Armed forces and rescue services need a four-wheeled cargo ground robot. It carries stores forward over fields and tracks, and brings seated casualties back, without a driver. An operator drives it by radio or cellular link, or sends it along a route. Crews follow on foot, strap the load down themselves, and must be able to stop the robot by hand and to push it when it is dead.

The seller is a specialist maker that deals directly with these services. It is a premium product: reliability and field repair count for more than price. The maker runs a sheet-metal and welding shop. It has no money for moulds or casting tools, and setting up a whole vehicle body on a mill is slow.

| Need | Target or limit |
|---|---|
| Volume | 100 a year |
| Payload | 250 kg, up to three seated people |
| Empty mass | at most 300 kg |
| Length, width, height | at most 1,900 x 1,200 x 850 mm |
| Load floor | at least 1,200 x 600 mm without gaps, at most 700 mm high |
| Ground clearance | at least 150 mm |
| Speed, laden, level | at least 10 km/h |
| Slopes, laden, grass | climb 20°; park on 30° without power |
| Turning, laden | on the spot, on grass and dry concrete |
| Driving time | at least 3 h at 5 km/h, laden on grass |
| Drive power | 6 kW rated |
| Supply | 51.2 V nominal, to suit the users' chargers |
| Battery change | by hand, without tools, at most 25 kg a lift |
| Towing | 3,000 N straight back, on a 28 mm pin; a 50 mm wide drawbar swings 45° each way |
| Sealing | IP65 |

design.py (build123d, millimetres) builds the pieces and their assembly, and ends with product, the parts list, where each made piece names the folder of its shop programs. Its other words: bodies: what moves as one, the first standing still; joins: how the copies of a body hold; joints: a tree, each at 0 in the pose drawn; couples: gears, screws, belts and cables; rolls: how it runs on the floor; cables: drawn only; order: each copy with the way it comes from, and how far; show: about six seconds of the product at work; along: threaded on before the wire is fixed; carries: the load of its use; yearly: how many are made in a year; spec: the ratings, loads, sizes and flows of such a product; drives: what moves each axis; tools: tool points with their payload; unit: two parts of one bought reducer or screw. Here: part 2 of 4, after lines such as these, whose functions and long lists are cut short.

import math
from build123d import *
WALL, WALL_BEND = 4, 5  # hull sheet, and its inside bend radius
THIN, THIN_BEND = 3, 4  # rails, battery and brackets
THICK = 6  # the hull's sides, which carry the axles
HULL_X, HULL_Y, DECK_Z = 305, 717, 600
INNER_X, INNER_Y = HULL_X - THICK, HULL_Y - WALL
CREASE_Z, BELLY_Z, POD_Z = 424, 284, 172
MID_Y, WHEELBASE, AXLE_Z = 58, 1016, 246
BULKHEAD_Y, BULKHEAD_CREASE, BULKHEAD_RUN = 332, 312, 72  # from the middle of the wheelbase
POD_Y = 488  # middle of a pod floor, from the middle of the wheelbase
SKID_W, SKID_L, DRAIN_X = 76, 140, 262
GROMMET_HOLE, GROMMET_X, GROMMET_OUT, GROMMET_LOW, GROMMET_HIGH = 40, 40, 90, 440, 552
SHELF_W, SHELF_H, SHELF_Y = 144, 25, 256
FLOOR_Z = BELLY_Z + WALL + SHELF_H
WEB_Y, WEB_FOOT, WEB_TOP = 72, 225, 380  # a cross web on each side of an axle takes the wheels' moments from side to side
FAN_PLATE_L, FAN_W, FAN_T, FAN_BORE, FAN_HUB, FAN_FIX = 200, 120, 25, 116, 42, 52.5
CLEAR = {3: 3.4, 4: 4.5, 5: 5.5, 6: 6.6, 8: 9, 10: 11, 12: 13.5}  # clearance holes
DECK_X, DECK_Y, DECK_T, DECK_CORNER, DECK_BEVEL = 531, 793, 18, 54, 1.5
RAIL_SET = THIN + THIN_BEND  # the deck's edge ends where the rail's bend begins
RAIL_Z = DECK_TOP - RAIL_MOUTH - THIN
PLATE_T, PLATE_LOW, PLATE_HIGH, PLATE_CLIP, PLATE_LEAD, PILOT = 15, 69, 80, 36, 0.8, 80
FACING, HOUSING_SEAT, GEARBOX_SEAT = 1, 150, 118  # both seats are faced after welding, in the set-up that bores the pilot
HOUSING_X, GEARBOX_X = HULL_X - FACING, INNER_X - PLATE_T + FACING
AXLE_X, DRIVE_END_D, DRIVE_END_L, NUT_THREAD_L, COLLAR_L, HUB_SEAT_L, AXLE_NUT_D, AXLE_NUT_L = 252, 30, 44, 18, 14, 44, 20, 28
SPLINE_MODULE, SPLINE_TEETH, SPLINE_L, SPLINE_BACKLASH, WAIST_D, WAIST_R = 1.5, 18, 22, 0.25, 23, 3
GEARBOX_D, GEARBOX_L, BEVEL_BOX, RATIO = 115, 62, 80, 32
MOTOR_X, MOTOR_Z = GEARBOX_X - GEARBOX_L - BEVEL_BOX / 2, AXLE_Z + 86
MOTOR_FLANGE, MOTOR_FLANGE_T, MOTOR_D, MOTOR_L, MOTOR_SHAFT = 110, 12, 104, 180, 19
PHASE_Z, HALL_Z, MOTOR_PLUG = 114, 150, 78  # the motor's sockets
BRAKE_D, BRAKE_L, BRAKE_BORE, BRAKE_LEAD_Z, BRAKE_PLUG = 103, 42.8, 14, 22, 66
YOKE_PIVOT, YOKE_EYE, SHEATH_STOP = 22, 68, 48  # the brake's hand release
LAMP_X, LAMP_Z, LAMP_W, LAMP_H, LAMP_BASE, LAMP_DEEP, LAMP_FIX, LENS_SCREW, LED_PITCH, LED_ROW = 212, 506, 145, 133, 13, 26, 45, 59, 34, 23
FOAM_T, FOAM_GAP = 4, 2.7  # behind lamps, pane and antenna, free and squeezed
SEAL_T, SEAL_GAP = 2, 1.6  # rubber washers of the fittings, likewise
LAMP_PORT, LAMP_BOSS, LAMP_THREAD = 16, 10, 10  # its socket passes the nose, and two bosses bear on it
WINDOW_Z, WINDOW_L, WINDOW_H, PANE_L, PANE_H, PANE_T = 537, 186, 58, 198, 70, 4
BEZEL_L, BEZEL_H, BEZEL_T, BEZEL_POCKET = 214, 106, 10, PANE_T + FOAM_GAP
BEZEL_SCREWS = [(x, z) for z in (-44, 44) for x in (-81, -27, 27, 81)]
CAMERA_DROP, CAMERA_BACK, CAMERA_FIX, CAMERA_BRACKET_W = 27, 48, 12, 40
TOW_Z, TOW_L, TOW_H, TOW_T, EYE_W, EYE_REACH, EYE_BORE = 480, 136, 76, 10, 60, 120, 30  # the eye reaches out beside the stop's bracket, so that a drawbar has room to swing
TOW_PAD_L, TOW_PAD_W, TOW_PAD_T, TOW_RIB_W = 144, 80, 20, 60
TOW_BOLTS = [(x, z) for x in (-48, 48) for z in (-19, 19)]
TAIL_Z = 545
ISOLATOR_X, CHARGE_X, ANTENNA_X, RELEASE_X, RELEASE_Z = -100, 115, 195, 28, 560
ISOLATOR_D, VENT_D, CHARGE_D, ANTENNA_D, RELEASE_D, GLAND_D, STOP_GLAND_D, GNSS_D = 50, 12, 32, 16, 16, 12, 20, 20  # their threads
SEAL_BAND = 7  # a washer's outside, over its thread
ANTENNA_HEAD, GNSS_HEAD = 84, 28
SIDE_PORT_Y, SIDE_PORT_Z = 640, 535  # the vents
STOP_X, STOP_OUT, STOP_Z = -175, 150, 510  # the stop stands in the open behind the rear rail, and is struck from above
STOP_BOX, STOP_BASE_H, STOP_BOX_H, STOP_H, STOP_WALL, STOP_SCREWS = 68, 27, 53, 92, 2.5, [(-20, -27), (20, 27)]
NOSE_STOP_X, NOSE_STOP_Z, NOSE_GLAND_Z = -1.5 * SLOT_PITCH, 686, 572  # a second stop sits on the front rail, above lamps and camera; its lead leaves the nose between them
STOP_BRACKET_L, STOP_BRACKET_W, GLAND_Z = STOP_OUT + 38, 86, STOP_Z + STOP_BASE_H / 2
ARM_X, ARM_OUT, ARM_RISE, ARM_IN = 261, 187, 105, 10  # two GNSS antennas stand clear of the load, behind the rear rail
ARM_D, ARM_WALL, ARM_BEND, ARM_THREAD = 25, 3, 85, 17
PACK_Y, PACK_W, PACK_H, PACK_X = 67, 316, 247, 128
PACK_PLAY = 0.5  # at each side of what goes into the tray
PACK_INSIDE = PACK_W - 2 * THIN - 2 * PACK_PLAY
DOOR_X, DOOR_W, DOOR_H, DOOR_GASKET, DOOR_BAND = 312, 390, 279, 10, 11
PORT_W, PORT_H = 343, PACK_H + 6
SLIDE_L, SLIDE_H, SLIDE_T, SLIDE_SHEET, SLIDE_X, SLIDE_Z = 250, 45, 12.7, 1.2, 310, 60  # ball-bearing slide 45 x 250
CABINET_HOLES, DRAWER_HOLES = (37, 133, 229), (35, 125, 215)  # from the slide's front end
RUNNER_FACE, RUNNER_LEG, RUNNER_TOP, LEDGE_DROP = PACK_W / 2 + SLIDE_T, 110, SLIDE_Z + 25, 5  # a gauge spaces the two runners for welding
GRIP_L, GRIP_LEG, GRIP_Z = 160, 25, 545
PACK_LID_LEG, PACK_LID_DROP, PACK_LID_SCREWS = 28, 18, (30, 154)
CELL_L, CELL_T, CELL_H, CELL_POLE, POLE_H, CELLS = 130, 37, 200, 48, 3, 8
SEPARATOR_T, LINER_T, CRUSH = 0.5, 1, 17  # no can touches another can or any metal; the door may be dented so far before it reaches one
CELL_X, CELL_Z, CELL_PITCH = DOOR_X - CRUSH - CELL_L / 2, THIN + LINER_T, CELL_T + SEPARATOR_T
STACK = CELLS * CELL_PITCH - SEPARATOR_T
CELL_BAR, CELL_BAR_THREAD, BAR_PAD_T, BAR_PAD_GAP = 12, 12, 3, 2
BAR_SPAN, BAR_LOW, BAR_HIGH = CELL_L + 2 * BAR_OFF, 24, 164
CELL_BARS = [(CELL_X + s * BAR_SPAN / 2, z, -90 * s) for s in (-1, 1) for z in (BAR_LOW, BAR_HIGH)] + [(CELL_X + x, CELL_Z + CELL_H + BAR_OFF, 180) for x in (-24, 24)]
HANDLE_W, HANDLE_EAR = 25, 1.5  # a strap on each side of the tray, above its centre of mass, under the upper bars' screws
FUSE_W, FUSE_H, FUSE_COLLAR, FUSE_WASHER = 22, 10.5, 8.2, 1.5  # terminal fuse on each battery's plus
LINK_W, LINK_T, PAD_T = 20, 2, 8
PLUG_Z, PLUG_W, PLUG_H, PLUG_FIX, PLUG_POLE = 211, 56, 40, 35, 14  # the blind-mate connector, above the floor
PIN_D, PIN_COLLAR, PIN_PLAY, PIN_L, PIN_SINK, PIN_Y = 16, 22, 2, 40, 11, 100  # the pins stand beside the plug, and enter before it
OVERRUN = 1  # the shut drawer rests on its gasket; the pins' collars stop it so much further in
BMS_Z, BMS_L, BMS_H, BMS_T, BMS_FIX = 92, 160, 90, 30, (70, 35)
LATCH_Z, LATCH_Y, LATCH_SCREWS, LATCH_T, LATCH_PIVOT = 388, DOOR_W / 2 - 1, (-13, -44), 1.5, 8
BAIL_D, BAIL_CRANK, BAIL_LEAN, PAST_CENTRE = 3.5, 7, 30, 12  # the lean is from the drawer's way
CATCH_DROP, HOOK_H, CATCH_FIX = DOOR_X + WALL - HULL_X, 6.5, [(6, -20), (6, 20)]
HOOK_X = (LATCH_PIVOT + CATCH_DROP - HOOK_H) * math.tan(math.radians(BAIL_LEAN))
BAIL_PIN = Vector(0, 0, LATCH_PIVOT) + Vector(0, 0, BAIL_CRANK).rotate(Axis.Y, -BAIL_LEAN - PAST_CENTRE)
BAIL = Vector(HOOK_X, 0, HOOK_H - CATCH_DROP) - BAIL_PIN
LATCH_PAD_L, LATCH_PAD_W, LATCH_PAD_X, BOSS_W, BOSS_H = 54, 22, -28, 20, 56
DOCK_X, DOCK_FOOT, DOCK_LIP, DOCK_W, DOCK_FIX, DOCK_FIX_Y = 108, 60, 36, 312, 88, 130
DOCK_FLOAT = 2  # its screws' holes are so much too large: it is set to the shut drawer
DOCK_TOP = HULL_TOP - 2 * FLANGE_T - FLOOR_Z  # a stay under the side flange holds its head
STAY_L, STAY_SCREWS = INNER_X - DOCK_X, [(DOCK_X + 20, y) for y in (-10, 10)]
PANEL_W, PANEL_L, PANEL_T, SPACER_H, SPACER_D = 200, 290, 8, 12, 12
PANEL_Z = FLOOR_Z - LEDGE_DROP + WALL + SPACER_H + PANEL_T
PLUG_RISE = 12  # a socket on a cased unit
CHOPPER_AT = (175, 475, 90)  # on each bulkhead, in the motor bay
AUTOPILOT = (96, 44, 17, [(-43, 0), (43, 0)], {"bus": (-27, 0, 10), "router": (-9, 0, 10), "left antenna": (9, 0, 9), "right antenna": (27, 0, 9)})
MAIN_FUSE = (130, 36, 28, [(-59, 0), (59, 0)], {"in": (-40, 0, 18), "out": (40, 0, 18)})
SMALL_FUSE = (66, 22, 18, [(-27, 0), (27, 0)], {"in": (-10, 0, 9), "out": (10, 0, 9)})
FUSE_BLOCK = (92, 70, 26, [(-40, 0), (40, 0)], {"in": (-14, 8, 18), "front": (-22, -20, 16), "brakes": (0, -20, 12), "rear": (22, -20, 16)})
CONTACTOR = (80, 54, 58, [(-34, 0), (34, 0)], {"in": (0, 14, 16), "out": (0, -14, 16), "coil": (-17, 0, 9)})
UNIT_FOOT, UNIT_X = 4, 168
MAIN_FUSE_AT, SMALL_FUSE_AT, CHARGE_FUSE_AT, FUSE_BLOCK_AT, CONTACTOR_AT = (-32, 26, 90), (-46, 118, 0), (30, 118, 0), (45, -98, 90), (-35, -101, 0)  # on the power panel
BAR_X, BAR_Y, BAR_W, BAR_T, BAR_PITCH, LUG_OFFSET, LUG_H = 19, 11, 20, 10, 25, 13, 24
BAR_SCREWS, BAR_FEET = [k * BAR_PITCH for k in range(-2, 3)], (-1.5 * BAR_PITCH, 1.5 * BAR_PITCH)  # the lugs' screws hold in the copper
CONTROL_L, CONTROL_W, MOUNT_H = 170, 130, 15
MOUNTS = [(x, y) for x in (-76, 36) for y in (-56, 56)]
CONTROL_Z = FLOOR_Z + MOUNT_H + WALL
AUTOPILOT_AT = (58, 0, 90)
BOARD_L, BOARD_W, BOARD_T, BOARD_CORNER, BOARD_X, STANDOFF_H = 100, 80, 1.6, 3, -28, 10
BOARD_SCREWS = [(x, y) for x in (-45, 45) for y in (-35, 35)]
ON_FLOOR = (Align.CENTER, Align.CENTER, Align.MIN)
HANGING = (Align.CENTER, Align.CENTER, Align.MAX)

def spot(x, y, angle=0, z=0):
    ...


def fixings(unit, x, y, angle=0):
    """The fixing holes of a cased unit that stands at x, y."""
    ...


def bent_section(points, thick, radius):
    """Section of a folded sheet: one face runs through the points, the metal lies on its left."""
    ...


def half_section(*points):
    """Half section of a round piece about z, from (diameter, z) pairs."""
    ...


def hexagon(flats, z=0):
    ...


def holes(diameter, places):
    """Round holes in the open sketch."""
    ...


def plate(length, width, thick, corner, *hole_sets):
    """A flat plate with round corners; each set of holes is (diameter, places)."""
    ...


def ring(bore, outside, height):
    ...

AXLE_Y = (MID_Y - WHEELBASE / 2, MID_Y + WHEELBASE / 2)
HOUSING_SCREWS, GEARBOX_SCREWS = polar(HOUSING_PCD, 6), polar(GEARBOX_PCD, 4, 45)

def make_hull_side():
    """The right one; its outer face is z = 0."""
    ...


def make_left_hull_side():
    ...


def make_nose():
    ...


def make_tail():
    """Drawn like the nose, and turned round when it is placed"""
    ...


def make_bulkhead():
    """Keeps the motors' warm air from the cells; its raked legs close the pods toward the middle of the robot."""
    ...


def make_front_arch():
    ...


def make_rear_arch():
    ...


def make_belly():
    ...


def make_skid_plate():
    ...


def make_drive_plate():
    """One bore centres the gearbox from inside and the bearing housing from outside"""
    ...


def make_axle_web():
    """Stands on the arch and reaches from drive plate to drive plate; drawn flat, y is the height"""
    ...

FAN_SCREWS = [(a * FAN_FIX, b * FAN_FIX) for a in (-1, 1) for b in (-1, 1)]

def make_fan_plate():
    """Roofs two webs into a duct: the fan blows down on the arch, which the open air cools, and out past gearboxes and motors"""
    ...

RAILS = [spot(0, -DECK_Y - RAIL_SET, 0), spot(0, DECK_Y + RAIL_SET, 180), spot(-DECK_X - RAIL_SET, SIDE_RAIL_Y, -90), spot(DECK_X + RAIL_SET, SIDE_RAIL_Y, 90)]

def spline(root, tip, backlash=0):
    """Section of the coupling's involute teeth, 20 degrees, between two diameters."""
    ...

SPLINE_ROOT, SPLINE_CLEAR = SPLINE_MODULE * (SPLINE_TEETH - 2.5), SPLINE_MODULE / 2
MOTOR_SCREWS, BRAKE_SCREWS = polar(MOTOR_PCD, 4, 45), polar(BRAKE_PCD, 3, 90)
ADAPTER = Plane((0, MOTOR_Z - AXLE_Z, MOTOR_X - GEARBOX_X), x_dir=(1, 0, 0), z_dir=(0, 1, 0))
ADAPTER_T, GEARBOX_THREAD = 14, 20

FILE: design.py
def make_gearbox_case():
    """The output's axis is z, its face z = 0; the motor stands on +y."""
    with BuildPart() as case:
        with Locations((0, 0, -GEARBOX_L)):
            Box(BEVEL_BOX, BEVEL_BOX, BEVEL_BOX, align=HANGING)
        chamfer(case.edges().filter_by(Axis.X).group_by(Axis.Z)[0].sort_by(Axis.Y)[0], 22)
        revolve(half_section((0, -GEARBOX_L), (GEARBOX_D - 8, -GEARBOX_L), (GEARBOX_D, 4 - GEARBOX_L), (GEARBOX_D, 0), (PILOT - 0.03, 0), (PILOT - 0.03, 3.5), (PILOT - 1, 4), (0, 4)), Axis.Z)
        with BuildSketch(ADAPTER):
            RectangleRounded(MOTOR_FLANGE, MOTOR_FLANGE, 8)
            holes(8, MOTOR_SCREWS)
        extrude(amount=-ADAPTER_T)
        with Locations(ADAPTER.location):
            Cylinder(38, 50, align=HANGING)
            for diameter, depth in ((PILOT, 4), (44.1, 48.3), (26, 104)):
                Cylinder(diameter / 2, depth, align=HANGING, mode=Mode.SUBTRACT)
        revolve(half_section((0, 4), (0, -91), (24, -91), (24, -55.3), (88, -55.3), (88, -20.7), (50.1, -20.7), (50.1, 4)), Axis.Z, mode=Mode.SUBTRACT)
        with Locations(*GEARBOX_SCREWS):
            Hole(4, GEARBOX_THREAD)
    return case.part


def make_gearbox_output():
    bore = DRIVE_END_D + SPLINE_CLEAR
    with BuildPart() as carrier:
        revolve(half_section((0, -89), (20, -89), (20, -55), (86, -55), (86, -21), (50, -21), (50, 3), (bore + 2, 3), (WAIST_D, -2), (0, -2)), Axis.Z)
        extrude(Plane.XY.offset(3) * spline(SPLINE_ROOT + 2 * SPLINE_CLEAR, bore), amount=45, dir=(0, 0, -1), mode=Mode.SUBTRACT)
    return carrier.part


def make_gearbox_input():
    """z = 0 is the motor's face."""
    with BuildPart() as pinion:
        revolve(half_section((0, -101), (24, -101), (24, -48), (44, -48), (44, -6), (MOTOR_SHAFT + 2, -6), (MOTOR_SHAFT, -7), (MOTOR_SHAFT, -40), (0, -40)), Axis.Z)
        Box(6, MOTOR_SHAFT / 2 + 2.8, 40, align=(Align.CENTER, Align.MIN, Align.MAX), mode=Mode.SUBTRACT)
    return pinion.part


def make_motor_stator():
    """Housing with its winding, bearings and Hall sensors; the sockets face -y."""
    with BuildPart() as stator:
        with BuildSketch():
            RectangleRounded(MOTOR_FLANGE, MOTOR_FLANGE, 8)
            holes(CLEAR[8], MOTOR_SCREWS)
        extrude(amount=MOTOR_FLANGE_T)
        ribs = [(MOTOR_D - step, z + rise) for z in range(24, MOTOR_L - 20, 14) for step, rise in ((0, 0), (6, 0), (6, 6), (0, 6))]
        revolve(half_section((0, -3), (PILOT - 1, -3), (PILOT - 0.03, -2.5), (PILOT - 0.03, 0), (MOTOR_D, 0), *ribs, (MOTOR_D, MOTOR_L), (0, MOTOR_L)), Axis.Z)
        with Locations((0, -MOTOR_D / 2, (PHASE_Z + HALL_Z) / 2 - 2)):
            Box(50, 32, 72)
        for z, diameter in ((PHASE_Z, 22), (HALL_Z, 14)):
            with BuildSketch(Plane.XZ.offset(MOTOR_PLUG)):
                with Locations((0, z)):
                    Circle(diameter / 2)
            extrude(amount=-PLUG_RISE)
        revolve(half_section((0, -3), (20.1, -3), (20.1, 19.7), (62, 19.7), (62, MOTOR_L - 24.7), (17.1, MOTOR_L - 24.7), (17.1, MOTOR_L), (0, MOTOR_L)), Axis.Z, mode=Mode.SUBTRACT)
        with Locations(*[(x, y, MOTOR_L) for x, y in BRAKE_SCREWS]):
            Hole(2.5, 11)
    return stator.part


def make_motor_rotor():
    """Magnet rotor; both ends of its shaft carry their keys."""
    front, rear = MOTOR_SHAFT - 0.02, BRAKE_BORE - 0.02
    with BuildPart() as rotor:
        revolve(half_section((0, -40), (front - 2, -40), (front, -39), (front, -4), (20, -4), (20, 20), (60, 20), (60, MOTOR_L - 25), (17, MOTOR_L - 25), (17, MOTOR_L), (rear, MOTOR_L),
                             (rear, MOTOR_L + 23), (rear - 2, MOTOR_L + 24), (0, MOTOR_L + 24)), Axis.Z)
        for width, top, z, length in ((6, MOTOR_SHAFT / 2 + 2.5, -23, 28), (5, BRAKE_BORE / 2 + 2, MOTOR_L + 11, 16)):
            with BuildSketch(Plane((0, 0, z), x_dir=(0, 0, 1), z_dir=(0, 1, 0))):
                SlotOverall(length, width)
            extrude(amount=top)
    return rotor.part


def make_brake_body():
    """Coil body, armature, spacer sleeves, and the stop for the release cable's sheath."""
    with BuildPart() as body:
        revolve(half_section((31, 7.1), (BRAKE_D - 1, 7.1), (BRAKE_D - 1, 13), (BRAKE_D - 6, 13), (BRAKE_D - 6, 13.4), (BRAKE_D, 13.4), (BRAKE_D, BRAKE_L - 1), (BRAKE_D - 2, BRAKE_L), (31, BRAKE_L)), Axis.Z)
        with BuildSketch(Plane.XZ.offset(BRAKE_PLUG)):
            with Locations((0, BRAKE_LEAD_Z)):
                Circle(5)
        extrude(amount=-18)
        with Locations(*BRAKE_SCREWS):
            Cylinder(4.5, 8, align=ON_FLOOR)
            Hole(2.65)
        with BuildSketch(Plane.XZ.offset(SHEATH_STOP)):
            with Locations((0, BRAKE_L)):
                Rectangle(12, YOKE_EYE + 6 - BRAKE_L, align=(Align.CENTER, Align.MIN))
            holes(3, [(0, YOKE_EYE)])
        extrude(amount=-4)
    return body.part


def make_brake_yoke():
    """The hand release: pulled toward -y by its rod, it lifts the armature off the disc."""
    half, bridge = BRAKE_D / 2 + 1, BRAKE_L + 6
    with BuildPart() as yoke:
        extrude(Plane.XZ * bent_section([(-half, YOKE_PIVOT - 6), (-half, bridge), (half, bridge), (half, YOKE_PIVOT - 6)], 3, 3), amount=6, both=True)
        with Locations(*[Location((s * BRAKE_D / 2, 0, YOKE_PIVOT), (0, 90 * s, 0)) for s in (-1, 1)]):
            Cylinder(3, 5, align=ON_FLOOR)
        with Locations((0, 0, bridge)):
            Box(12, 5, YOKE_EYE + 6 - bridge, align=ON_FLOOR)
        with Locations(Location((0, 0, YOKE_EYE), (90, 0, 0))):
            Cylinder(1.25, SHEATH_STOP, align=ON_FLOOR)
    return yoke.part


def make_brake_disc():
    with BuildPart() as disc:
        revolve(half_section((BRAKE_BORE, 0.1), (79, 0.1), (79, 7), (30.9, 7), (30.9, 20), (BRAKE_BORE, 20)), Axis.Z)
        Box(5, BRAKE_BORE / 2 + 2.3, 20, align=(Align.CENTER, Align.MIN, Align.MIN), mode=Mode.SUBTRACT)
    return disc.part


def make_fan_frame():
    """With solid corners for its screws; it blows toward -z."""
    with BuildPart() as part:
        add(plate(FAN_W, FAN_W, FAN_T, 6, (FAN_BORE, [(0, 0)]), (4.3, FAN_SCREWS)))
        with BuildSketch():
            Circle(FAN_HUB / 2)
            Rectangle(FAN_BORE + 1, 4)
            Rectangle(4, FAN_BORE + 1)
        extrude(amount=3.5)
    return part.part


def make_fan_rotor():
    with BuildPart() as rotor:
        with Locations((0, 0, 3.5)):
            Cylinder(FAN_HUB / 2, FAN_T - 4, align=ON_FLOOR)
        with Locations(*[Rot(0, 0, 360 * k / 7) * Pos(36, 0, 14) * Rot(40, 0, 0) for k in range(7)]):
            Box(38, 26, 1.2)
    return rotor.part


# ================================================================ lamps and camera
LAMP_FIXINGS, LENS_SCREWS = [(-LAMP_FIX, 0), (LAMP_FIX, 0)], [(-LENS_SCREW, 0), (LENS_SCREW, 0)]


def lamp_outline(inset, z=0):
    """Nearly square, with bulging sides."""
    x, y, bulge = LAMP_W / 2 - inset, LAMP_H / 2 - inset, 6
    with BuildSketch(Plane.XY.offset(z)) as outline:
        corners = [(x - bulge, bulge - y), (x - bulge, y - bulge), (bulge - x, y - bulge), (bulge - x, bulge - y)]
        with BuildLine():
            for a, middle, b in zip(corners, [(x, 0), (0, y), (-x, 0), (0, -y)], corners[1:] + corners[:1]):
                ThreePointArc(a, middle, b)
        make_face()
        fillet(outline.vertices(), 15 - inset)
    return outline.sketch


def make_lamp_body():
    with BuildPart() as body:
        extrude(lamp_outline(1), amount=LAMP_BASE)
        Cylinder(7, PLUG_RISE, align=HANGING)  # its socket
        with Locations(*[(x, y, -FOAM_GAP) for x, y in LAMP_FIXINGS]):
            Cylinder(LAMP_BOSS / 2, FOAM_GAP, align=ON_FLOOR)
            Cylinder(2.5, FOAM_GAP + LAMP_THREAD, align=ON_FLOOR, mode=Mode.SUBTRACT)
        with Locations(*[(x, y, LAMP_BASE) for x, y in LENS_SCREWS]):
            Hole(2, 8)
    return body.part


def make_lamp_gasket():
    with BuildPart() as gasket:
        with BuildSketch():
            add(lamp_outline(0))
            Circle(LAMP_PORT / 2, mode=Mode.SUBTRACT)
            holes(LAMP_BOSS + 0.5, LAMP_FIXINGS)
        extrude(amount=FOAM_T)
    return gasket.part


def make_lamp_optic(fluted):
    """Half of the lamp's face, with three LED lenses; the white half has spreading flutes."""
    with BuildPart() as optic:
        extrude(lamp_outline(3), amount=7)
        split(bisect_by=Plane.XZ, keep=Keep.BOTTOM)
        with Locations(*LENS_SCREWS):
            Hole(8)
        with Locations(*[(k * LED_PITCH, LED_ROW, 7) for k in (-1, 0, 1)]):
            Cone(15, 9, 3.5, align=ON_FLOOR)
        if fluted:
            with Locations(*[(6 * k, 48, 7) for k in range(-8, 9)]):
                Box(3, 14, 2)
    return optic.part


def make_lamp_lens():
    height = LAMP_DEEP - LAMP_BASE
    with BuildPart() as lens:
        extrude(lamp_outline(0), amount=height)
        fillet(lens.edges().group_by(Axis.Z)[-1], 4)
        extrude(lamp_outline(3), amount=height - 2.4, mode=Mode.SUBTRACT)
        extrude(lamp_outline(10, height - 0.8), amount=1, mode=Mode.SUBTRACT)
        with Locations(*LENS_SCREWS):
            Cylinder(7.8, height, align=ON_FLOOR)
        with Locations(*[(x, y, height) for x, y in LENS_SCREWS]):
            CounterBoreHole(CLEAR[4] / 2, 5, 2)
    return lens.part


def bezel_rebate():
    """Takes the pane"""
    with BuildSketch() as rebate:
        SlotOverall(PANE_L + 2, PANE_H + 2)
    return rebate.sketch


def make_bezel():
    with BuildPart() as bezel:
        with BuildSketch():
            RectangleRounded(BEZEL_L, BEZEL_H, 14)
            SlotOverall(WINDOW_L, WINDOW_H, mode=Mode.SUBTRACT)
            holes(CLEAR[5], BEZEL_SCREWS)
        extrude(amount=BEZEL_T)
        extrude(bezel_rebate(), amount=BEZEL_POCKET, mode=Mode.SUBTRACT)
    return bezel.part


def make_window():
    with BuildPart() as pane:
        with BuildSketch():
            SlotOverall(PANE_L, PANE_H)
        extrude(amount=PANE_T)
    return pane.part


def make_window_gasket():
    with BuildPart() as gasket:
        with BuildSketch():
            SlotOverall(PANE_L, PANE_H)
            SlotOverall(WINDOW_L - 4, WINDOW_H - 4, mode=Mode.SUBTRACT)
        extrude(amount=FOAM_T)
    return gasket.part


CAMERA_SCREWS = [(-CAMERA_FIX, CAMERA_BACK), (CAMERA_FIX, CAMERA_BACK)]


def make_camera_bracket():
    """Welded behind the window"""
    with BuildPart() as bracket:
        extrude(Plane.YZ * bent_section([(CAMERA_BACK + 22, 0), (0, 0), (0, -30)], THIN, THIN_BEND), amount=CAMERA_BRACKET_W / 2, both=True)
        with Locations(*CAMERA_SCREWS):
            Hole(CLEAR[4] / 2)
    return bracket.part


CAMERA_END = CAMERA_BACK + 35


def make_camera():
    with BuildPart() as camera:
        with Locations((0, CAMERA_BACK)):
            Box(46, 46, CAMERA_DROP + 23, align=ON_FLOOR)
        fillet(camera.edges().filter_by(Axis.Y), 4)
        with BuildSketch(Plane.XZ.offset(-2)):  # lens
            with Locations((0, CAMERA_DROP)):
                Circle(14)
        extrude(amount=-CAMERA_BACK)
        with BuildSketch(Plane.XZ.offset(-CAMERA_END)):  # socket
            with Locations((0, CAMERA_DROP)):
                Circle(7)
        extrude(amount=CAMERA_BACK / 2)
        with Locations(*CAMERA_SCREWS):
            Cylinder(2, 8, align=ON_FLOOR, mode=Mode.SUBTRACT)
    return camera.part


# ================================================================ tail
def make_tow_base():
    return plate(TOW_L, TOW_H, TOW_T, 10, (CLEAR[12], TOW_BOLTS))


def make_tow_pad():
    """Welded on the tail, so that no bolt passes the skin."""
    return plate(TOW_PAD_L, TOW_PAD_W, TOW_PAD_T, 0, (12, TOW_BOLTS))


def make_tow_eye():
    with BuildPart() as eye:
        with BuildSketch():
            Rectangle(EYE_W, EYE_REACH, align=(Align.CENTER, Align.MIN))
            with Locations((0, EYE_REACH)):
                Circle(EYE_W / 2)
                Circle(EYE_BORE / 2, mode=Mode.SUBTRACT)
        extrude(amount=TOW_T)
    return eye.part


NECK, RELEASE_DEEP, ISOLATOR_DEEP, POLE_X, CONTACTS_W = 16, 50, 52, 12, 20
RELEASE_CONTACT, CHARGE_CONTACT = (0, 1 - RELEASE_D / 2, -36), (0, -10, -NECK - PLUG_RISE)  # terminals of the interlock's contacts


def panel_fitting(thread, *head):
    """A sealed fitting: its collar lies on z = 0, its threaded neck points inward."""
    with BuildPart() as fitting:
        revolve(half_section((0, -NECK), (thread, -NECK), (thread, 0), *head, (0, head[-1][1])), Axis.Z)
    return fitting.part


def stop_shell(low, high, floor):
    """Half of the stop's box, shut at z = floor."""
    with BuildPart() as shell:
        with BuildSketch(Plane.XY.offset(low)):
            RectangleRounded(STOP_BOX, STOP_BOX, 5)
        extrude(amount=high - low)
        with BuildSketch(Plane.XY.offset(low + (STOP_WALL if floor == low else -STOP_WALL))):
            RectangleRounded(STOP_BOX - 2 * STOP_WALL, STOP_BOX - 2 * STOP_WALL, 3)
        extrude(amount=high - low, mode=Mode.SUBTRACT)
    return shell.part


def make_stop_box():
    """Its cable entry faces -y."""
    with BuildPart() as box:
        add(stop_shell(0, STOP_BASE_H, 0))
        with Locations((0, -STOP_BOX / 2)):
            Box(26, 8, STOP_BASE_H, align=(Align.CENTER, Align.MIN, Align.MIN))
        with Locations(Location((0, -STOP_BOX / 2, STOP_BASE_H / 2), (90, 0, 0))):
            Hole(STOP_GLAND_D / 2, 8)
        with Locations(*STOP_SCREWS):
            Hole(CLEAR[4] / 2)
    return box.part


def make_stop_box_lid():
    with BuildPart() as lid:
        add(stop_shell(STOP_BASE_H, STOP_BOX_H, STOP_BOX_H))
        fillet(lid.edges().group_by(Axis.Z)[-1], 2)
    return lid.part


def make_stop_button():
    with BuildPart() as button:
        outline = [(0, 0), (30, 0), (30, 11), (18, 11), (18, 20), (40, 20), (40, 32), (34, 37), (20, STOP_H - STOP_BOX_H), (0, STOP_H - STOP_BOX_H)]
        revolve(half_section(*[(d, STOP_BOX_H + z) for d, z in outline]), Axis.Z)
    return button.part


def make_stop_contacts():
    with BuildPart() as block:
        with Locations((0, 0, STOP_BOX_H - STOP_WALL)):
            Box(30, CONTACTS_W, 42, align=HANGING)
    return block.part


def make_release_handle():
    """Pulled and turned a quarter, it holds two brakes open through a pair of cables; a contact in its barrel opens as it leaves its seat."""
    with BuildPart() as handle:
        add(panel_fitting(RELEASE_D, (26, 0), (26, 5), (14, 8), (14, 40)))
        with BuildSketch(Plane.XY.offset(36)):
            SlotOverall(46, 16)
        extrude(amount=12)
        fillet(handle.edges().group_by(Axis.Z)[-1], 4)
        Cylinder(RELEASE_D / 2 - 1, RELEASE_DEEP, align=HANGING)
    return handle.part


def make_isolator():
    with BuildPart() as switch:
        add(panel_fitting(ISOLATOR_D, (66, 0), (66, 6), (50, 8), (48, 18)))
        with Locations((0, 0, 18)):  # the grip
            Box(12, 46, 18, align=ON_FLOOR)
        Cylinder(ISOLATOR_D / 2 - 1.5, ISOLATOR_DEEP - PLUG_RISE, align=HANGING)
        with Locations((-POLE_X, 0), (POLE_X, 0)):
            Cylinder(8, ISOLATOR_DEEP, align=HANGING)
    return switch.part


def make_charge_socket():
    with BuildPart() as socket:
        add(panel_fitting(CHARGE_D, (46, 0), (46, 4), (38, 4), (38, 8), (42, 8), (42, 22), (38, 24)))
        with Locations((-POLE_X / 2, 0), (POLE_X / 2, 0)):
            Cylinder(4.5, NECK + PLUG_RISE, align=HANGING)
        with Locations(CHARGE_CONTACT):
            Cylinder(3, NECK, align=ON_FLOOR)
    return socket.part


def make_antenna():
    return panel_fitting(ANTENNA_D, (ANTENNA_HEAD, 0), (ANTENNA_HEAD, 12), (76, 22), (50, 26))


def make_antenna_seal():
    """The antenna stands on foam of its own size, and cannot rock."""
    return ring(ANTENNA_D, ANTENNA_HEAD - 2, FOAM_T)


def make_vent():
    return panel_fitting(VENT_D, (19, 0), (19, 5), (14, 7))


def make_cable_gland(thread):
    with BuildPart() as gland:
        add(panel_fitting(thread, (thread + 7, 0), (thread + 7, 4), (thread, 4), (thread, 6), (thread + 5, 6), (thread + 5, 17), (thread, 22)))
        Hole(3.6)
    return gland.part


def make_gnss_antenna():
    return panel_fitting(GNSS_D, (GNSS_HEAD, 0), (GNSS_HEAD, 52), (22, 58), (12, 60))


def make_antenna_arm():
    """Welded through the tail; the antenna's lead runs inside it."""
    with BuildPart() as arm:
        with BuildLine():
            path = FilletPolyline((0, -ARM_IN, 0), (0, ARM_OUT, 0), (0, ARM_OUT, ARM_RISE), radius=ARM_BEND)
        with BuildSketch(Plane.XZ.offset(ARM_IN)):
            Circle(ARM_D / 2)
            Circle(ARM_D / 2 - ARM_WALL, mode=Mode.SUBTRACT)
        sweep(path=path)
        with Locations((0, ARM_OUT, ARM_RISE)):
            Hole(GNSS_D / 2, ARM_THREAD)
    return arm.part


def make_arm_bush():
    """Keeps the antenna's lead off the tube's edge."""
    bore = ARM_D - 2 * ARM_WALL
    with BuildPart() as bush:
        revolve(half_section((12, -2), (ARM_D - 2, -2), (ARM_D - 2, 0), (bore + 0.3, 0), (bore + 0.3, 9), (bore - 1, 10), (12, 10)), Axis.Z)
    return bush.part


def make_fitting_seal(thread):
    return ring(thread, thread + SEAL_BAND, SEAL_T)


def make_panel_nut(thread):
    with BuildPart() as nut:
        extrude(hexagon(thread + 8), amount=5)
        Hole(thread / 2)
    return nut.part


def make_grommet():
    with BuildPart() as grommet:
        revolve(half_section((32, -3), (41, -3), (44, 0), (GROMMET_HOLE, 0), (GROMMET_HOLE, WALL), (44, WALL), (41, WALL + 3), (32, WALL + 3)), Axis.Z)
    return grommet.part


def make_drain_plug():
    with BuildPart() as plug:
        Cylinder(5, 8, align=ON_FLOOR)
        extrude(hexagon(5), amount=4, mode=Mode.SUBTRACT)
    return plug.part


# ================================================================ battery drawer
PLUG_HOLES, PIN_HOLES = [(-PLUG_FIX, PLUG_Z), (PLUG_FIX, PLUG_Z)], [(-PIN_Y, PLUG_Z), (PIN_Y, PLUG_Z)]
SLIDE_SCREW_X = [SLIDE_X - x for x in DRAWER_HOLES[:2]]
CLINCH_D, CLINCH_SHANK, CLINCH_H = 7.9, 5.4, 2
BMS_HOLES = [(a * BMS_FIX[0], b * BMS_FIX[1]) for a in (-1, 1) for b in (-1, 1)]


def make_battery_door():
    return plate(DOOR_W, DOOR_H, WALL, 6)


def make_door_grip():
    """Angle, stood on the door with one leg, the other pointing down; behind the side rail"""
    with BuildPart() as grip:
        with BuildSketch(Plane.YZ):
            Rectangle(GRIP_LEG, GRIP_LEG, align=Align.MIN)
            with Locations((THIN, THIN)):
                Rectangle(GRIP_LEG, GRIP_LEG, align=Align.MIN, mode=Mode.SUBTRACT)
        extrude(amount=GRIP_L / 2, both=True)
    return grip.part


DOOR_SEAL_INSIDE = (PORT_W + 2, PORT_H + 2, 9)
DOOR_SEAL_OUTSIDE = (PORT_W + 2 + 2 * DOOR_BAND, PORT_H + 2 + 2 * DOOR_BAND, 9)


def make_door_gasket():
    with BuildPart() as gasket:
        with BuildSketch():
            RectangleRounded(*DOOR_SEAL_OUTSIDE)
            RectangleRounded(*DOOR_SEAL_INSIDE, mode=Mode.SUBTRACT)
        extrude(amount=DOOR_GASKET)
    return gasket.part


def make_battery_tray():
    with BuildPart() as tray:
        half = PACK_W / 2
        extrude(Plane.YZ * bent_section([(-half, PACK_H), (-half, 0), (half, 0), (half, PACK_H)], THIN, THIN_BEND), amount=DOOR_X - PACK_X)
        with Locations(*[Location((x, 0, PACK_H - PACK_LID_DROP), (90, 0, 0)) for x in PACK_LID_SCREWS], *[Location((x - PACK_X, 0, z), (90, 0, 0)) for x, z, _ in CELL_BARS]):
            Hole(CLEAR[4] / 2, PACK_W)
        with Locations(*[Location((x - PACK_X, 0, SLIDE_Z), (90, 0, 0)) for x in SLIDE_SCREW_X]):
            Hole(CLINCH_SHANK / 2, PACK_W)
    return tray.part


def make_battery_lid():
    with BuildPart() as lid:
        half = PACK_INSIDE / 2
        section = bent_section([(half, -PACK_LID_LEG), (half, 0), (-half, 0), (-half, -PACK_LID_LEG)], WALL, WALL_BEND)
        extrude(Plane.YZ.offset(PACK_PLAY) * section, amount=DOOR_X - PACK_X - 2 * PACK_PLAY)
        with Locations(*[Location((x, 0, -PACK_LID_DROP), (90, 0, 0)) for x in PACK_LID_SCREWS]):
            Cylinder(2, 2 * PACK_W, mode=Mode.SUBTRACT)
    return lid.part


def make_battery_back():
    with BuildPart() as back:
        with BuildSketch():
            with Locations((0, PACK_H / 2)):
                RectangleRounded(PACK_W, PACK_H, THIN + THIN_BEND)
            with Locations((0, PLUG_Z)):
                RectangleRounded(PLUG_W + 1, PLUG_H + 1, 3, mode=Mode.SUBTRACT)
            holes(4, PLUG_HOLES)
            holes(6, PIN_HOLES)
            holes(CLEAR[4], [(x, BMS_Z + y) for x, y in BMS_HOLES])
        extrude(amount=THICK)
    return back.part


PIN_STOP, PIN_COUNTERBORE = PACK_X - THICK - DOCK_X - OVERRUN, 11
PIN_OUTLINE = [(PIN_COLLAR - 1, 0), (PIN_COLLAR, 0.5), (PIN_COLLAR, PIN_STOP), (PIN_D, PIN_STOP), (PIN_D, PIN_L - 6), (PIN_D - 3, PIN_L)]


def make_guide_pin():
    with BuildPart() as pin:
        revolve(half_section((0, 0), *PIN_OUTLINE, (0, PIN_L)), Axis.Z)
        with Locations((0, 0, PIN_L)):
            CounterBoreHole(CLEAR[6] / 2, PIN_COUNTERBORE / 2, PIN_SINK)
    return pin.part


def make_cell():
    """Plus is the pole at +x."""
    with BuildPart() as cell:
        with BuildSketch():
            RectangleRounded(CELL_L, CELL_T, 3)
        extrude(amount=CELL_H)
        with Locations((0, 0, CELL_H)):
            Cylinder(7, 0.5, align=HANGING, mode=Mode.SUBTRACT)  # burst disc
        with Locations((-CELL_POLE, 0, CELL_H + POLE_H), (CELL_POLE, 0, CELL_H + POLE_H)):
            Cylinder(8, POLE_H, align=HANGING)
            Hole(3, 8)
    return cell.part


def make_cell_bar():
    with BuildPart() as bar:
        Box(CELL_BAR, PACK_INSIDE, CELL_BAR)
        with Locations(*[Location((0, s * PACK_INSIDE / 2, 0), (-90 * s, 0, 0)) for s in (-1, 1)]):
            Hole(2, CELL_BAR_THREAD)
    return bar.part


BAR_PAD = (STACK, CELL_BAR, 2)


def make_bar_pad():
    return plate(*BAR_PAD[:2], BAR_PAD_T, BAR_PAD[2])


def make_pack_fuse():
    """Its collar keeps the lug off the screw."""
    with BuildPart() as fuse:
        add(plate(FUSE_W, FUSE_W, FUSE_H, 3))
        Cylinder(FUSE_COLLAR / 2, FUSE_H + LINK_T - 0.2, align=ON_FLOOR)
        Hole(CLEAR[6] / 2)
    return fuse.part


def make_cell_link():
    return plate(LINK_W, CELL_PITCH + LINK_W, LINK_T, 5, (CLEAR[6], [(0, -CELL_PITCH / 2), (0, CELL_PITCH / 2)]))


PAD_L, PAD_H, PAD_CORNER, PAD_HOLE = CELL_L, CELL_H - 10, 5, 12
PAD_HOLES = [(x - CELL_X, SLIDE_Z - CELL_Z - CELL_H / 2) for x in SLIDE_SCREW_X]
SEPARATOR, LINER = (CELL_L, CELL_H, 2), (CELL_L + 20, STACK, 4)


def make_cell_pad():
    return plate(PAD_L, PAD_H, PAD_T, PAD_CORNER, (PAD_HOLE, PAD_HOLES))


def make_cell_separator():
    return plate(*SEPARATOR[:2], SEPARATOR_T, SEPARATOR[2])


def make_tray_liner():
    return plate(*LINER[:2], LINER_T, LINER[2])


def make_strap_handle():
    """Lies flat; its steel band slides in the end caps, and rises round the fingers."""
    half = BAR_SPAN / 2
    with BuildPart() as handle:
        add(plate(BAR_SPAN + 12, HANDLE_W, HANDLE_EAR, 4, (CLEAR[4], [(-half, 0), (half, 0)])))
        Box(BAR_SPAN - 44, HANDLE_W, 2 * HANDLE_EAR, mode=Mode.SUBTRACT)
        with GridLocations(BAR_SPAN - 28, 0, 2, 1):
            Box(16, HANDLE_W, 10, align=ON_FLOOR)
        with Locations((0, 0, 7)):
            Box(BAR_SPAN - 28, HANDLE_W - 4, 4)
    return handle.part


def make_clinch_nut():
    with BuildPart() as nut:
        revolve(half_section((4, -0.9), (CLINCH_SHANK, -0.9), (CLINCH_SHANK, 0), (CLINCH_D, 0), (CLINCH_D, CLINCH_H), (4, CLINCH_H)), Axis.Z)
    return nut.part

MIDDLE_H, DRAWER_H, BALL_D, BALL_Z = 37.4, 29.8, 3.5, 7.6
OUTER_BALLS, INNER_BALLS = (SLIDE_H + MIDDLE_H - 2 * SLIDE_SHEET) / 4, (MIDDLE_H + DRAWER_H - 2 * SLIDE_SHEET) / 4


def slide_rail(height, web, lip, turned, short, screw_holes, diameter=CLEAR[4]):
    """A channel whose edges turn in over the balls. The slide's back is z = 0, its front end x = 0; it opens toward +x."""
    low, deep = min(web, lip), abs(lip - web)
    with BuildPart() as rail:
        with BuildSketch(Plane.YZ):
            with Locations((0, low + deep / 2)):
                Rectangle(height, deep)
                Rectangle(height - 2 * SLIDE_SHEET, deep - 2 * SLIDE_SHEET, mode=Mode.SUBTRACT)
            with Locations((0, lip)):
                Rectangle(height - 2 * SLIDE_SHEET - 2 * turned, 3 * SLIDE_SHEET, mode=Mode.SUBTRACT)
        extrude(amount=short - SLIDE_L)
        with Locations(*[(-x, 0) for x in screw_holes]):
            Hole(diameter / 2)
    return rail.part


def ball_rows(x, y):
    return [Location((x, s * y, BALL_Z), (0, 90, 0)) for s in (-1, 1)]


def make_slide_cabinet_rail():
    with BuildPart() as rail:
        add(slide_rail(SLIDE_H, 0, SLIDE_T - 1.8, 1.5, 0, CABINET_HOLES))
        with Locations(*ball_rows(0, OUTER_BALLS)):
            Hole(BALL_D / 2 + 0.05, SLIDE_L)
    return rail.part


def make_slide_middle_rail():
    with BuildPart() as rail:
        add(slide_rail(MIDDLE_H, 3.4, SLIDE_T - 1.4, 1.5, 3, CABINET_HOLES, 10))
        with Locations(*ball_rows(-0.74 * SLIDE_L, OUTER_BALLS), *ball_rows(-0.26 * SLIDE_L, INNER_BALLS)):
            Cylinder(BALL_D / 2, 0.44 * SLIDE_L)
    return rail.part


def make_slide_drawer_rail():
    with BuildPart() as rail:
        add(slide_rail(DRAWER_H, SLIDE_T, 5.2, 0, 3, DRAWER_HOLES))
        with Locations(*ball_rows(0, INNER_BALLS)):
            Hole(BALL_D / 2 + 0.05, SLIDE_L)
    return rail.part


SLIDE_SCREW_L = 6


def make_slide_screw():
    with BuildPart() as screw:
        revolve(half_section((0, -SLIDE_SCREW_L), (4, -SLIDE_SCREW_L), (4, 0), (8, 0), (8, 1), (7, 1.5), (0, 1.5)), Axis.Z)
        extrude(hexagon(2, 1.5), amount=-1.5, mode=Mode.SUBTRACT)
    return screw.part


def make_lug(upright, hole=CLEAR[6]):
    """Tubular cable lug, straight or cranked."""
    with BuildPart() as lug:
        with BuildSketch():
            with Locations((LUG_OFFSET / 2, 0)):
                SlotOverall(LUG_OFFSET + 14, 14)
            Circle(hole / 2, mode=Mode.SUBTRACT)
        extrude(amount=LINK_T)
        with Locations(Location((LUG_OFFSET, 0, 0)) if upright else Location((9, 0, 6), (0, 90, 0))):
            Cylinder(6.5 if upright else 5.5, LUG_H if upright else LUG_H - 9, align=ON_FLOOR)
    return lug.part


def make_management_board():
    with BuildPart() as case:
        Box(BMS_L, BMS_H, BMS_T, align=ON_FLOOR)
        with Locations(*[(12 * k, 0, BMS_T) for k in range(-5, 6)]):
            Box(6, BMS_H - 20, 8, mode=Mode.SUBTRACT)
        with Locations(*BMS_HOLES):
            Cylinder(2, 9, align=ON_FLOOR, mode=Mode.SUBTRACT)
    return case.part


PLUG_NOSE, PLUG_BACK, SOCKET_BACK = 27, 33, 34


def make_battery_plug():
    """z = 0 bears on the battery's back; the nose points to +z."""
    with BuildPart() as plug:
        add(plate(2 * PLUG_FIX + 14, PLUG_H + 8, 4, 4, (CLEAR[4], [(-PLUG_FIX, 0), (PLUG_FIX, 0)])))
        with BuildSketch():
            RectangleRounded(PLUG_W, PLUG_H, 3)
        extrude(amount=-PLUG_BACK)
        with BuildSketch():
            RectangleRounded(PLUG_W - 12, PLUG_H - 12, 4)
        extrude(amount=PLUG_NOSE)
        chamfer(plug.edges().group_by(Axis.Z)[-1], 2)
    return plug.part


def make_battery_socket():
    """z = 0 bears on the inside of the dock; the poles point to +z."""
    with BuildPart() as socket:
        add(plate(2 * PLUG_FIX + 14, PLUG_H + 8, 6, 4, (4, [(-PLUG_FIX, 0), (PLUG_FIX, 0)])))
        with BuildSketch(Plane.XY.offset(-7)):
            RectangleRounded(PLUG_W, PLUG_H, 3)
        extrude(amount=SOCKET_BACK - PLUG_RISE + 7)
        with BuildSketch(Plane.XY.offset(-7)):
            RectangleRounded(PLUG_W - 11.4, PLUG_H - 11.4, 4)
        extrude(amount=18, mode=Mode.SUBTRACT)
        with Locations((0, 0, SOCKET_BACK)):
            with Locations((-PLUG_POLE, 0), (PLUG_POLE, 0)):
                Cylinder(8, PLUG_RISE, align=HANGING)
            with Locations((0, -PLUG_POLE)):
                Cylinder(4, PLUG_RISE, align=HANGING)
    return socket.part


LEVER_H, TONGUE_X = LATCH_PIVOT + 10, -30


def make_latch_base():
    with BuildPart() as base:
        with Locations((-22.5, 0)):
            add(plate(57, 17.7, LATCH_T, 2, (CLEAR[4], [(x + 22.5, 0) for x in LATCH_SCREWS])))
        with BuildSketch(Plane.XZ.offset(8.85), Plane.XZ.offset(LATCH_T - 8.85)):  # two ears carry the pivot
            with Locations((0, LATCH_PIVOT)):
                Circle(3.5)
                Rectangle(7, LATCH_PIVOT, align=(Align.CENTER, Align.MAX))
        extrude(amount=-LATCH_T)
        with Locations(Location((0, 0, LATCH_PIVOT), (90, 0, 0))):
            Cylinder(2, 22)
        with Locations((TONGUE_X, 0)):  # the lever rests on the shoulders of this spring tongue, whose barb keeps it shut
            Box(1, 14, LEVER_H - LATCH_T, align=ON_FLOOR)
            Box(1, 6, LEVER_H + 3, align=ON_FLOOR)
        with Locations((TONGUE_X - 1, 0, LEVER_H + 0.2)):
            Box(2, 6, 2.8, align=ON_FLOOR)
    return base.part


def make_latch_lever():
    with BuildPart() as lever:
        with BuildSketch(Plane.XZ):
            Polygon((-60, LEVER_H), (-60, LEVER_H - 3), (-14, 3.5), (3, 3.5), (5, 6), (5, LEVER_H - 4), (1, LEVER_H), align=None)
            holes(4.1, [(0, LATCH_PIVOT)])
            holes(BAIL_D + 0.1, [(BAIL_PIN.X, BAIL_PIN.Z)])
        extrude(amount=10.5, both=True)
        with Locations((0, 0, LEVER_H - LATCH_T)):
            Box(130, 18, LEVER_H, align=HANGING, mode=Mode.SUBTRACT)
        with Locations(*[(x, 0, LEVER_H) for x in LATCH_SCREWS]):
            Hole(4.5, LATCH_T)
        with Locations((TONGUE_X + 1.5, 0, LEVER_H)):
            Box(4.4, 7, 2 * LATCH_T, mode=Mode.SUBTRACT)
    return lever.part


def make_latch_bail():
    with BuildPart() as bail:
        with BuildLine():
            path = FilletPolyline((-BAIL_D / 2, -13.25), (BAIL.length, -13.25), (BAIL.length, 13.25), (-BAIL_D / 2, 13.25), radius=4.5)
        with BuildSketch(Plane((-BAIL_D / 2, -13.25, 0), z_dir=(1, 0, 0))):
            Circle(BAIL_D / 2)
        sweep(path=path)
        with Locations(*[Location((0, s * 11.2, 0), (90, 0, 0)) for s in (-1, 1)]):
            Cylinder(BAIL_D / 2 - 0.05, 4.4)
    return bail.part


def make_latch_catch():
    """The bail lies under the hook, at x = 0."""
    wire = BAIL_D / 2
    with BuildPart() as catch:
        with Locations((5, 0)):
            add(plate(17, BOSS_H - 4, LATCH_T, 2, (CLEAR[4], [(x - 5, y) for x, y in CATCH_FIX])))
        extrude(Plane.XZ * bent_section([(-wire, 0), (-wire, HOOK_H + wire), (3, HOOK_H + wire)], LATCH_T, wire), amount=7.75, both=True)
    return catch.part


# ================================================================ electrics
DOCK_SCREWS = [(a * DOCK_FIX, b * DOCK_FIX_Y) for a in (-1, 1) for b in (-1, 1)]
PANEL_UNITS = [(MAIN_FUSE, MAIN_FUSE_AT), (SMALL_FUSE, SMALL_FUSE_AT), (SMALL_FUSE, CHARGE_FUSE_AT), (FUSE_BLOCK, FUSE_BLOCK_AT), (CONTACTOR, CONTACTOR_AT)]
PANEL_HOLES = [hole for unit, at in PANEL_UNITS for hole in fixings(unit, *at)]
BAR_LUGS, PANEL_BAR_HOLES = ([(BAR_X, BAR_Y + y) for y in row] for row in (BAR_SCREWS, BAR_FEET))
AUTOPILOT_HOLES = fixings(AUTOPILOT, *AUTOPILOT_AT)
STANDOFFS = [(BOARD_X + x, y) for x, y in BOARD_SCREWS]


def make_dock():
    """Takes the guide pins and the plug of one battery, and is held at foot and head; x points outward."""
    inside, foot = DOCK_X - WALL, WALL - LEDGE_DROP
    section = bent_section([(DOCK_X + DOCK_LIP, DOCK_TOP), (inside, DOCK_TOP), (inside, foot), (DOCK_X - DOCK_FOOT, foot)], WALL, WALL_BEND)
    with BuildPart() as dock:
        extrude(Plane.XZ * section, amount=DOCK_W / 2, both=True)
        with BuildSketch(Plane.YZ):
            with Locations((0, PLUG_Z)):
                RectangleRounded(PLUG_W + 1, PLUG_H + 1, 3)
            with Locations(*PLUG_HOLES):
                Circle(CLEAR[4] / 2)
            with Locations(*PIN_HOLES):
                Circle((PIN_D + PIN_PLAY) / 2)
        extrude(amount=DOCK_X, mode=Mode.SUBTRACT)
        with Locations(*DOCK_SCREWS[2:]):
            Hole((4 + DOCK_FLOAT) / 2)
        with Locations(*[(x, y, DOCK_TOP) for x, y in STAY_SCREWS]):
            Hole(2.5, WALL)
    return dock.part


def make_power_panel():
    return plate(PANEL_W, PANEL_L, PANEL_T, 6, (CLEAR[4], DOCK_SCREWS), (4, PANEL_HOLES), (CLEAR[5], PANEL_BAR_HOLES))


BAR_L = 5 * BAR_PITCH


def make_minus_bar():
    return plate(BAR_W, BAR_L, BAR_T, 0, (6, [(0, y) for y in BAR_SCREWS]), (5, [(0, y) for y in BAR_FEET]))


def make_control_plate():
    return plate(CONTROL_L, CONTROL_W, WALL, 6, (CLEAR[4], MOUNTS), (4, AUTOPILOT_HOLES), (3, STANDOFFS))


def make_interface_board():
    return plate(BOARD_L, BOARD_W, BOARD_T, BOARD_CORNER, (3.2, BOARD_SCREWS))


def make_cased_unit(length, width, height, fixing_holes, sockets, fins=0):
    """A bought unit on a foot with screw ears; its keyed sockets face up."""
    with BuildPart() as unit:
        add(plate(length, width, UNIT_FOOT, 4, (CLEAR[4], fixing_holes)))
        with BuildSketch():
            RectangleRounded(2 * fixing_holes[-1][0] - 11, width, 5)
        extrude(amount=height)
        for k in range(fins):
            with Locations((8 * (k - (fins - 1) / 2), -width / 2, height)):
                Box(4, 0.6 * width, 12, align=(Align.CENTER, Align.MIN, Align.MAX), mode=Mode.SUBTRACT)
        for x, y, diameter in sockets.values():
            with Locations((x, y, height)):
                Cylinder(diameter / 2, PLUG_RISE, align=ON_FLOOR)
    return unit.part


def make_rubber_mount():
    with BuildPart() as mount:
        Cylinder(7.5, MOUNT_H, align=ON_FLOOR)
        with Locations((0, 0, MOUNT_H / 2)):
            Cylinder(2, MOUNT_H + 20)
    return mount.part


def make_standoff():
    with BuildPart() as standoff:
        extrude(hexagon(5.5), amount=STANDOFF_H)
        Cylinder(1.5, 6, align=HANGING)
        with Locations((0, 0, STANDOFF_H)):
            Hole(1.5, 6)
    return standoff.part


# ================================================================ standard screws and nuts
HEAD = {3: 5.5, 4: 7, 5: 8.5, 6: 10, 8: 13, 10: 16}
FLATS = {4: 7, 5: 8, 6: 10, 8: 13, 12: 18, 20: 30}
SOCKET = {3: 2.5, 4: 3, 5: 4, 6: 5, 8: 6, 10: 8}
BUTTON = {3: (5.7, 2), 4: (7.6, 2.5), 5: (9.5, 3), 6: (10.5, 4)}
BONDED = {6: (6.7, 11, 1), 10: (10.7, 16, 1.5)}  # bonded seals: bore, outside, thickness
NUT_H = {4: (3.2, 5), 6: (5.2, 7), 8: (6.8, 9.2), 20: (12, 16)}


def make_screw(name):
    """From its name, such as ISO4762 M8x25."""
    standard, size = name.split(" M")
    d, length = map(int, size.split("x"))
    shank = [(0, -length), (d - 1, -length), (d, 0.5 - length)]
    with BuildPart() as screw:
        if standard == "ISO4762":
            revolve(half_section(*shank, (d, 0), (HEAD[d], 0), (HEAD[d], 0.9 * d), (HEAD[d] - 0.2 * d, d), (0, d)), Axis.Z)
            extrude(hexagon(SOCKET[d], d), amount=-0.55 * d, mode=Mode.SUBTRACT)
        elif standard == "ISO7380":
            head, key = BUTTON[d]
            revolve(half_section(*shank, (d, 0), (head, 0), (head, 0.08 * d), (0.9 * head, 0.24 * d), (0.7 * head, 0.43 * d), (0.46 * head, 0.55 * d), (0, 0.55 * d)), Axis.Z)
            extrude(hexagon(key, d), amount=-0.8 * d, mode=Mode.SUBTRACT)
        elif standard == "ISO10642":
            revolve(half_section(*shank, (d, -0.62 * d), (2.24 * d, 0), (0, 0)), Axis.Z)
            extrude(hexagon(BUTTON[d][1]), amount=-0.44 * d, mode=Mode.SUBTRACT)
        else:
            revolve(half_section(*shank, (d, 0), (0, 0)), Axis.Z)
            extrude(hexagon(FLATS[d]), amount={8: 5.3, 12: 7.5}[d])
    return screw.part


def make_lock_nut(d):
    with BuildPart() as nut:
        extrude(hexagon(FLATS[d]), amount=NUT_H[d][0])
        Cylinder(0.46 * FLATS[d], NUT_H[d][1], align=ON_FLOOR)
        Hole(d / 2)
    return nut.part


def make_cap_nut():
    """DIN 1587 M5: on its washer it shuts the screw's hole from inside."""
    with BuildPart() as nut:
        revolve(half_section((0, 0), (7.6, 0), (7.6, 6.2), (5.4, 8.9), (0, 10)), Axis.Z)
        extrude(hexagon(FLATS[5]), amount=4)
        Cylinder(2.5, 6, align=ON_FLOOR, mode=Mode.SUBTRACT)
    return nut.part


# Every screw without a lock nut is set with thread locker
# The hub nuts are tightened to 200 N m; in the welded aluminium, the housing screws to 25 N m and the tow bolts to 45 N m
SCREWS = {
    "Housing screw": "ISO4762 M10x30", "Gearbox screw": "ISO4762 M8x25", "Motor screw": "ISO4762 M8x25", "Brake screw": "ISO4762 M5x50",
    "Lid screw": "ISO7380 M6x40", "Bearer screw": "ISO7380 M6x16", "Deck screw": "ISO10642 M6x30", "Rail bolt": "ISO4017 M8x40",
    "Lamp screw": "ISO4762 M5x16", "Lens screw": "ISO7380 M4x16", "Bezel screw": "ISO7380 M5x20", "Camera screw": "ISO4762 M4x10", "Tow bolt": "ISO4017 M12x25",
    "Cell screw": "ISO4762 M6x8", "Cell bar screw": "ISO7380 M4x12", "Pin screw": "ISO4762 M6x35", "Battery lid screw": "ISO7380 M4x8", "Management screw": "ISO7380 M4x12", "Plug screw": "ISO7380 M4x10",
    "Socket screw": "ISO7380 M4x10", "Catch screw": "ISO7380 M4x6", "Latch screw": "ISO7380 M4x6", "Stay screw": "ISO4762 M5x16", "Fuse screw": "ISO4762 M6x20", "Dock screw": "ISO4762 M4x30", "Panel screw": "ISO4762 M4x12",
    "Bar screw": "ISO4762 M6x10", "Bar foot screw": "ISO7380 M5x16", "Shelf screw": "ISO4762 M4x10", "Autopilot screw": "ISO4762 M4x8", "Board screw": "ISO7380 M3x6",
    "Fan screw": "ISO4762 M4x30", "Chopper screw": "ISO4762 M4x10", "Stop screw": "ISO7380 M4x8",
}

# ================================================================ places
FLIP = Rot(180, 0, 0)
CORNERS = {"front right": (-1, 0, 248), "front left": (1, 0, 0), "rear right": (-1, 1, 20), "rear left": (1, 1, 0)}  # side, axle, how the wheel is turned


def frame(origin, x_dir, z_dir):
    return Plane(origin, x_dir=x_dir, z_dir=z_dir).location


def on(places, points, z=0):
    """Each point in each of the places."""
    return [place * Pos(x, y, z) for place in places for x, y in points]


def outward(x, y=0, z=0):
    """On an upright face that looks along +x."""
    return frame((x, y, z), (0, 1, 0), (1, 0, 0))


def inward(x, y=0, z=0):
    return frame((x, y, z), (0, -1, 0), (-1, 0, 0))


def on_nose(x, z, out=0):
    return frame((x, -HULL_Y - out, z), (1, 0, 0), (0, -1, 0))


def on_tail(x, z, out=0):
    return frame((x, HULL_Y + out, z), (-1, 0, 0), (0, 1, 0))


AXLES = [frame((0, AXLE_Y[axle], AXLE_Z), (0, side, 0), (side, 0, 0)) for side, axle, _ in CORNERS.values()]  # z points outward
WHEELS = [axle * Rot(0, 0, turned) for axle, (_, _, turned) in zip(AXLES, CORNERS.values())]
MOTORS = [spot(side * MOTOR_X, AXLE_Y[axle], -90 * side, MOTOR_Z) for side, axle, _ in CORNERS.values()]
PACKS = [spot(0, PACK_Y, angle, FLOOR_Z) for angle in (180, 0)]  # right, left; x points outward
SHELVES = [spot(0, MID_Y - SHELF_Y, 0, FLOOR_Z), spot(0, MID_Y + SHELF_Y, 180, FLOOR_Z)]
BULKHEADS = [spot(0, MID_Y - BULKHEAD_Y, 180), spot(0, MID_Y + BULKHEAD_Y, 0)]
BAYS = [spot(0, AXLE_Y[0], 180), spot(0, AXLE_Y[1], 0)]  # y points to the nose, or to the tail
FANS = [bay * Pos(0, 0, WEB_TOP + WALL) for bay in BAYS]
CHOPPERS = [bulkhead * frame((0, WALL, 0), (-1, 0, 0), (0, 1, 0)) * spot(-CHOPPER_AT[0], *CHOPPER_AT[1:]) for bulkhead in BULKHEADS]
RAILS_UP = [Pos(0, 0, RAIL_Z) * rail for rail in RAILS]
LAMPS = [on_nose(s * LAMP_X, LAMP_Z, FOAM_GAP) for s in (-1, 1)]
BEZEL, TOW = on_nose(0, WINDOW_Z), on_tail(0, TOW_Z, TOW_PAD_T)
SIDE_PORTS = [inward(-HULL_X, SIDE_PORT_Y, SIDE_PORT_Z), outward(HULL_X, SIDE_PORT_Y, SIDE_PORT_Z)]
ARMS = [Pos(s * ARM_X, HULL_Y, TAIL_Z) for s in (-1, 1)]
ARM_TIPS = [arm * Pos(0, ARM_OUT, ARM_RISE) for arm in ARMS]
RELEASES = [on_tail(s * RELEASE_X, RELEASE_Z) for s in (-1, 1)]  # for the front brakes, and for the rear ones
STOPS = [Pos(STOP_X, HULL_Y + STOP_OUT, STOP_Z), on_nose(NOSE_STOP_X, NOSE_STOP_Z, DECK_Y + RAIL_SET + THICK - HULL_Y)]  # behind the rear rail, and on the front one
STOP_ENTRIES = [stop * frame((0, -STOP_BOX / 2, STOP_BASE_H / 2), (1, 0, 0), (0, -1, 0)) for stop in STOPS]
GLANDS = [on_tail(STOP_X, GLAND_Z), on_nose(NOSE_STOP_X, NOSE_GLAND_Z)]
CAMERA = Pos(0, -INNER_Y, WINDOW_Z - CAMERA_DROP)
DOORS = [pack * outward(DOOR_X, 0, PACK_H / 2) for pack in PACKS]
BACKS = [pack * inward(PACK_X - THICK) for pack in PACKS]
LATCHES = [pack * frame((DOOR_X + WALL + THICK, s * LATCH_Y, LATCH_Z - FLOOR_Z), (0, s, 0), (1, 0, 0)) for pack in PACKS for s in (-1, 1)]
CATCHES = [latch * Pos(HOOK_X, 0, -CATCH_DROP) for latch in LATCHES]
SLIDES = [pack * frame((SLIDE_X, s * RUNNER_FACE, SLIDE_Z), (1, 0, 0), (0, -s, 0)) for pack in PACKS for s in (-1, 1)]
TRAY_SIDES = [pack * frame((CELL_X, s * PACK_W / 2, 0), (-s, 0, 0), (0, s, 0)) for pack in PACKS for s in (-1, 1)]  # y is the height
CELL_Y = [(k - (CELLS - 1) / 2) * CELL_PITCH for k in range(CELLS)]
POLE_Z = CELL_Z + CELL_H + POLE_H
POLES = [(CELL_X + s * (-1) ** k * CELL_POLE, y) for k, y in enumerate(CELL_Y) for s in (-1, 1)]  # from the battery's minus to its plus
PANEL = Pos(0, PACK_Y, PANEL_Z)
CONTROL = Pos(-UNIT_X, MID_Y - SHELF_Y, CONTROL_Z)
BOARD = CONTROL * Pos(BOARD_X, 0, STANDOFF_H)
ROUTER_AT, LOGIC_SUPPLY, BRAKE_SUPPLY = SHELVES[0] * Pos(UNIT_X, 0), SHELVES[1] * Pos(UNIT_X, 0), SHELVES[1] * Pos(-UNIT_X, 0)


def along(places, z):
    return [place * Pos(0, 0, z) for place in places]


def copies(piece, places):
    return [place * piece for place in places]


def screws(name, places):
    return copies(make_screw(SCREWS[name]), places)


def flipped(places):
    return [place * FLIP for place in places]


if __name__ == "__main__":
    assembly = Compound(children=[
        Pos(0, MID_Y, BELLY_Z) * make_belly(),  # Belly-1
        outward(-HULL_X) * make_hull_side(),  # Hull side-1
        outward(INNER_X) * make_left_hull_side(),  # Left hull side-1
        Pos(0, -HULL_Y) * make_nose(),  # Nose-1
        spot(0, HULL_Y, 180) * make_tail(),  # Tail-1
        *copies(make_bulkhead(), BULKHEADS),  # Bulkhead
        Pos(0, -HULL_Y) * make_front_arch(),  # Front arch-1
        spot(0, HULL_Y, 180) * make_rear_arch(),  # Rear arch-1
        *copies(make_drive_plate(), along(AXLES, GEARBOX_X - FACING)),  # Drive plate
        *copies(make_axle_web(), [frame((0, y + s * WEB_Y, 0), (-s, 0, 0), (0, s, 0)) for y in AXLE_Y for s in (-1, 1)]),  # Axle web
        *copies(make_fan_plate(), along(FANS, -WALL)),  # Fan plate
        *copies(make_skid_plate(), [spot(side * (HULL_X - SKID_W / 2), MID_Y + (2 * axle - 1) * POD_Y, 90 - 90 * side, POD_Z - THICK) for side, axle, _ in CORNERS.values()]),  # Skid plate
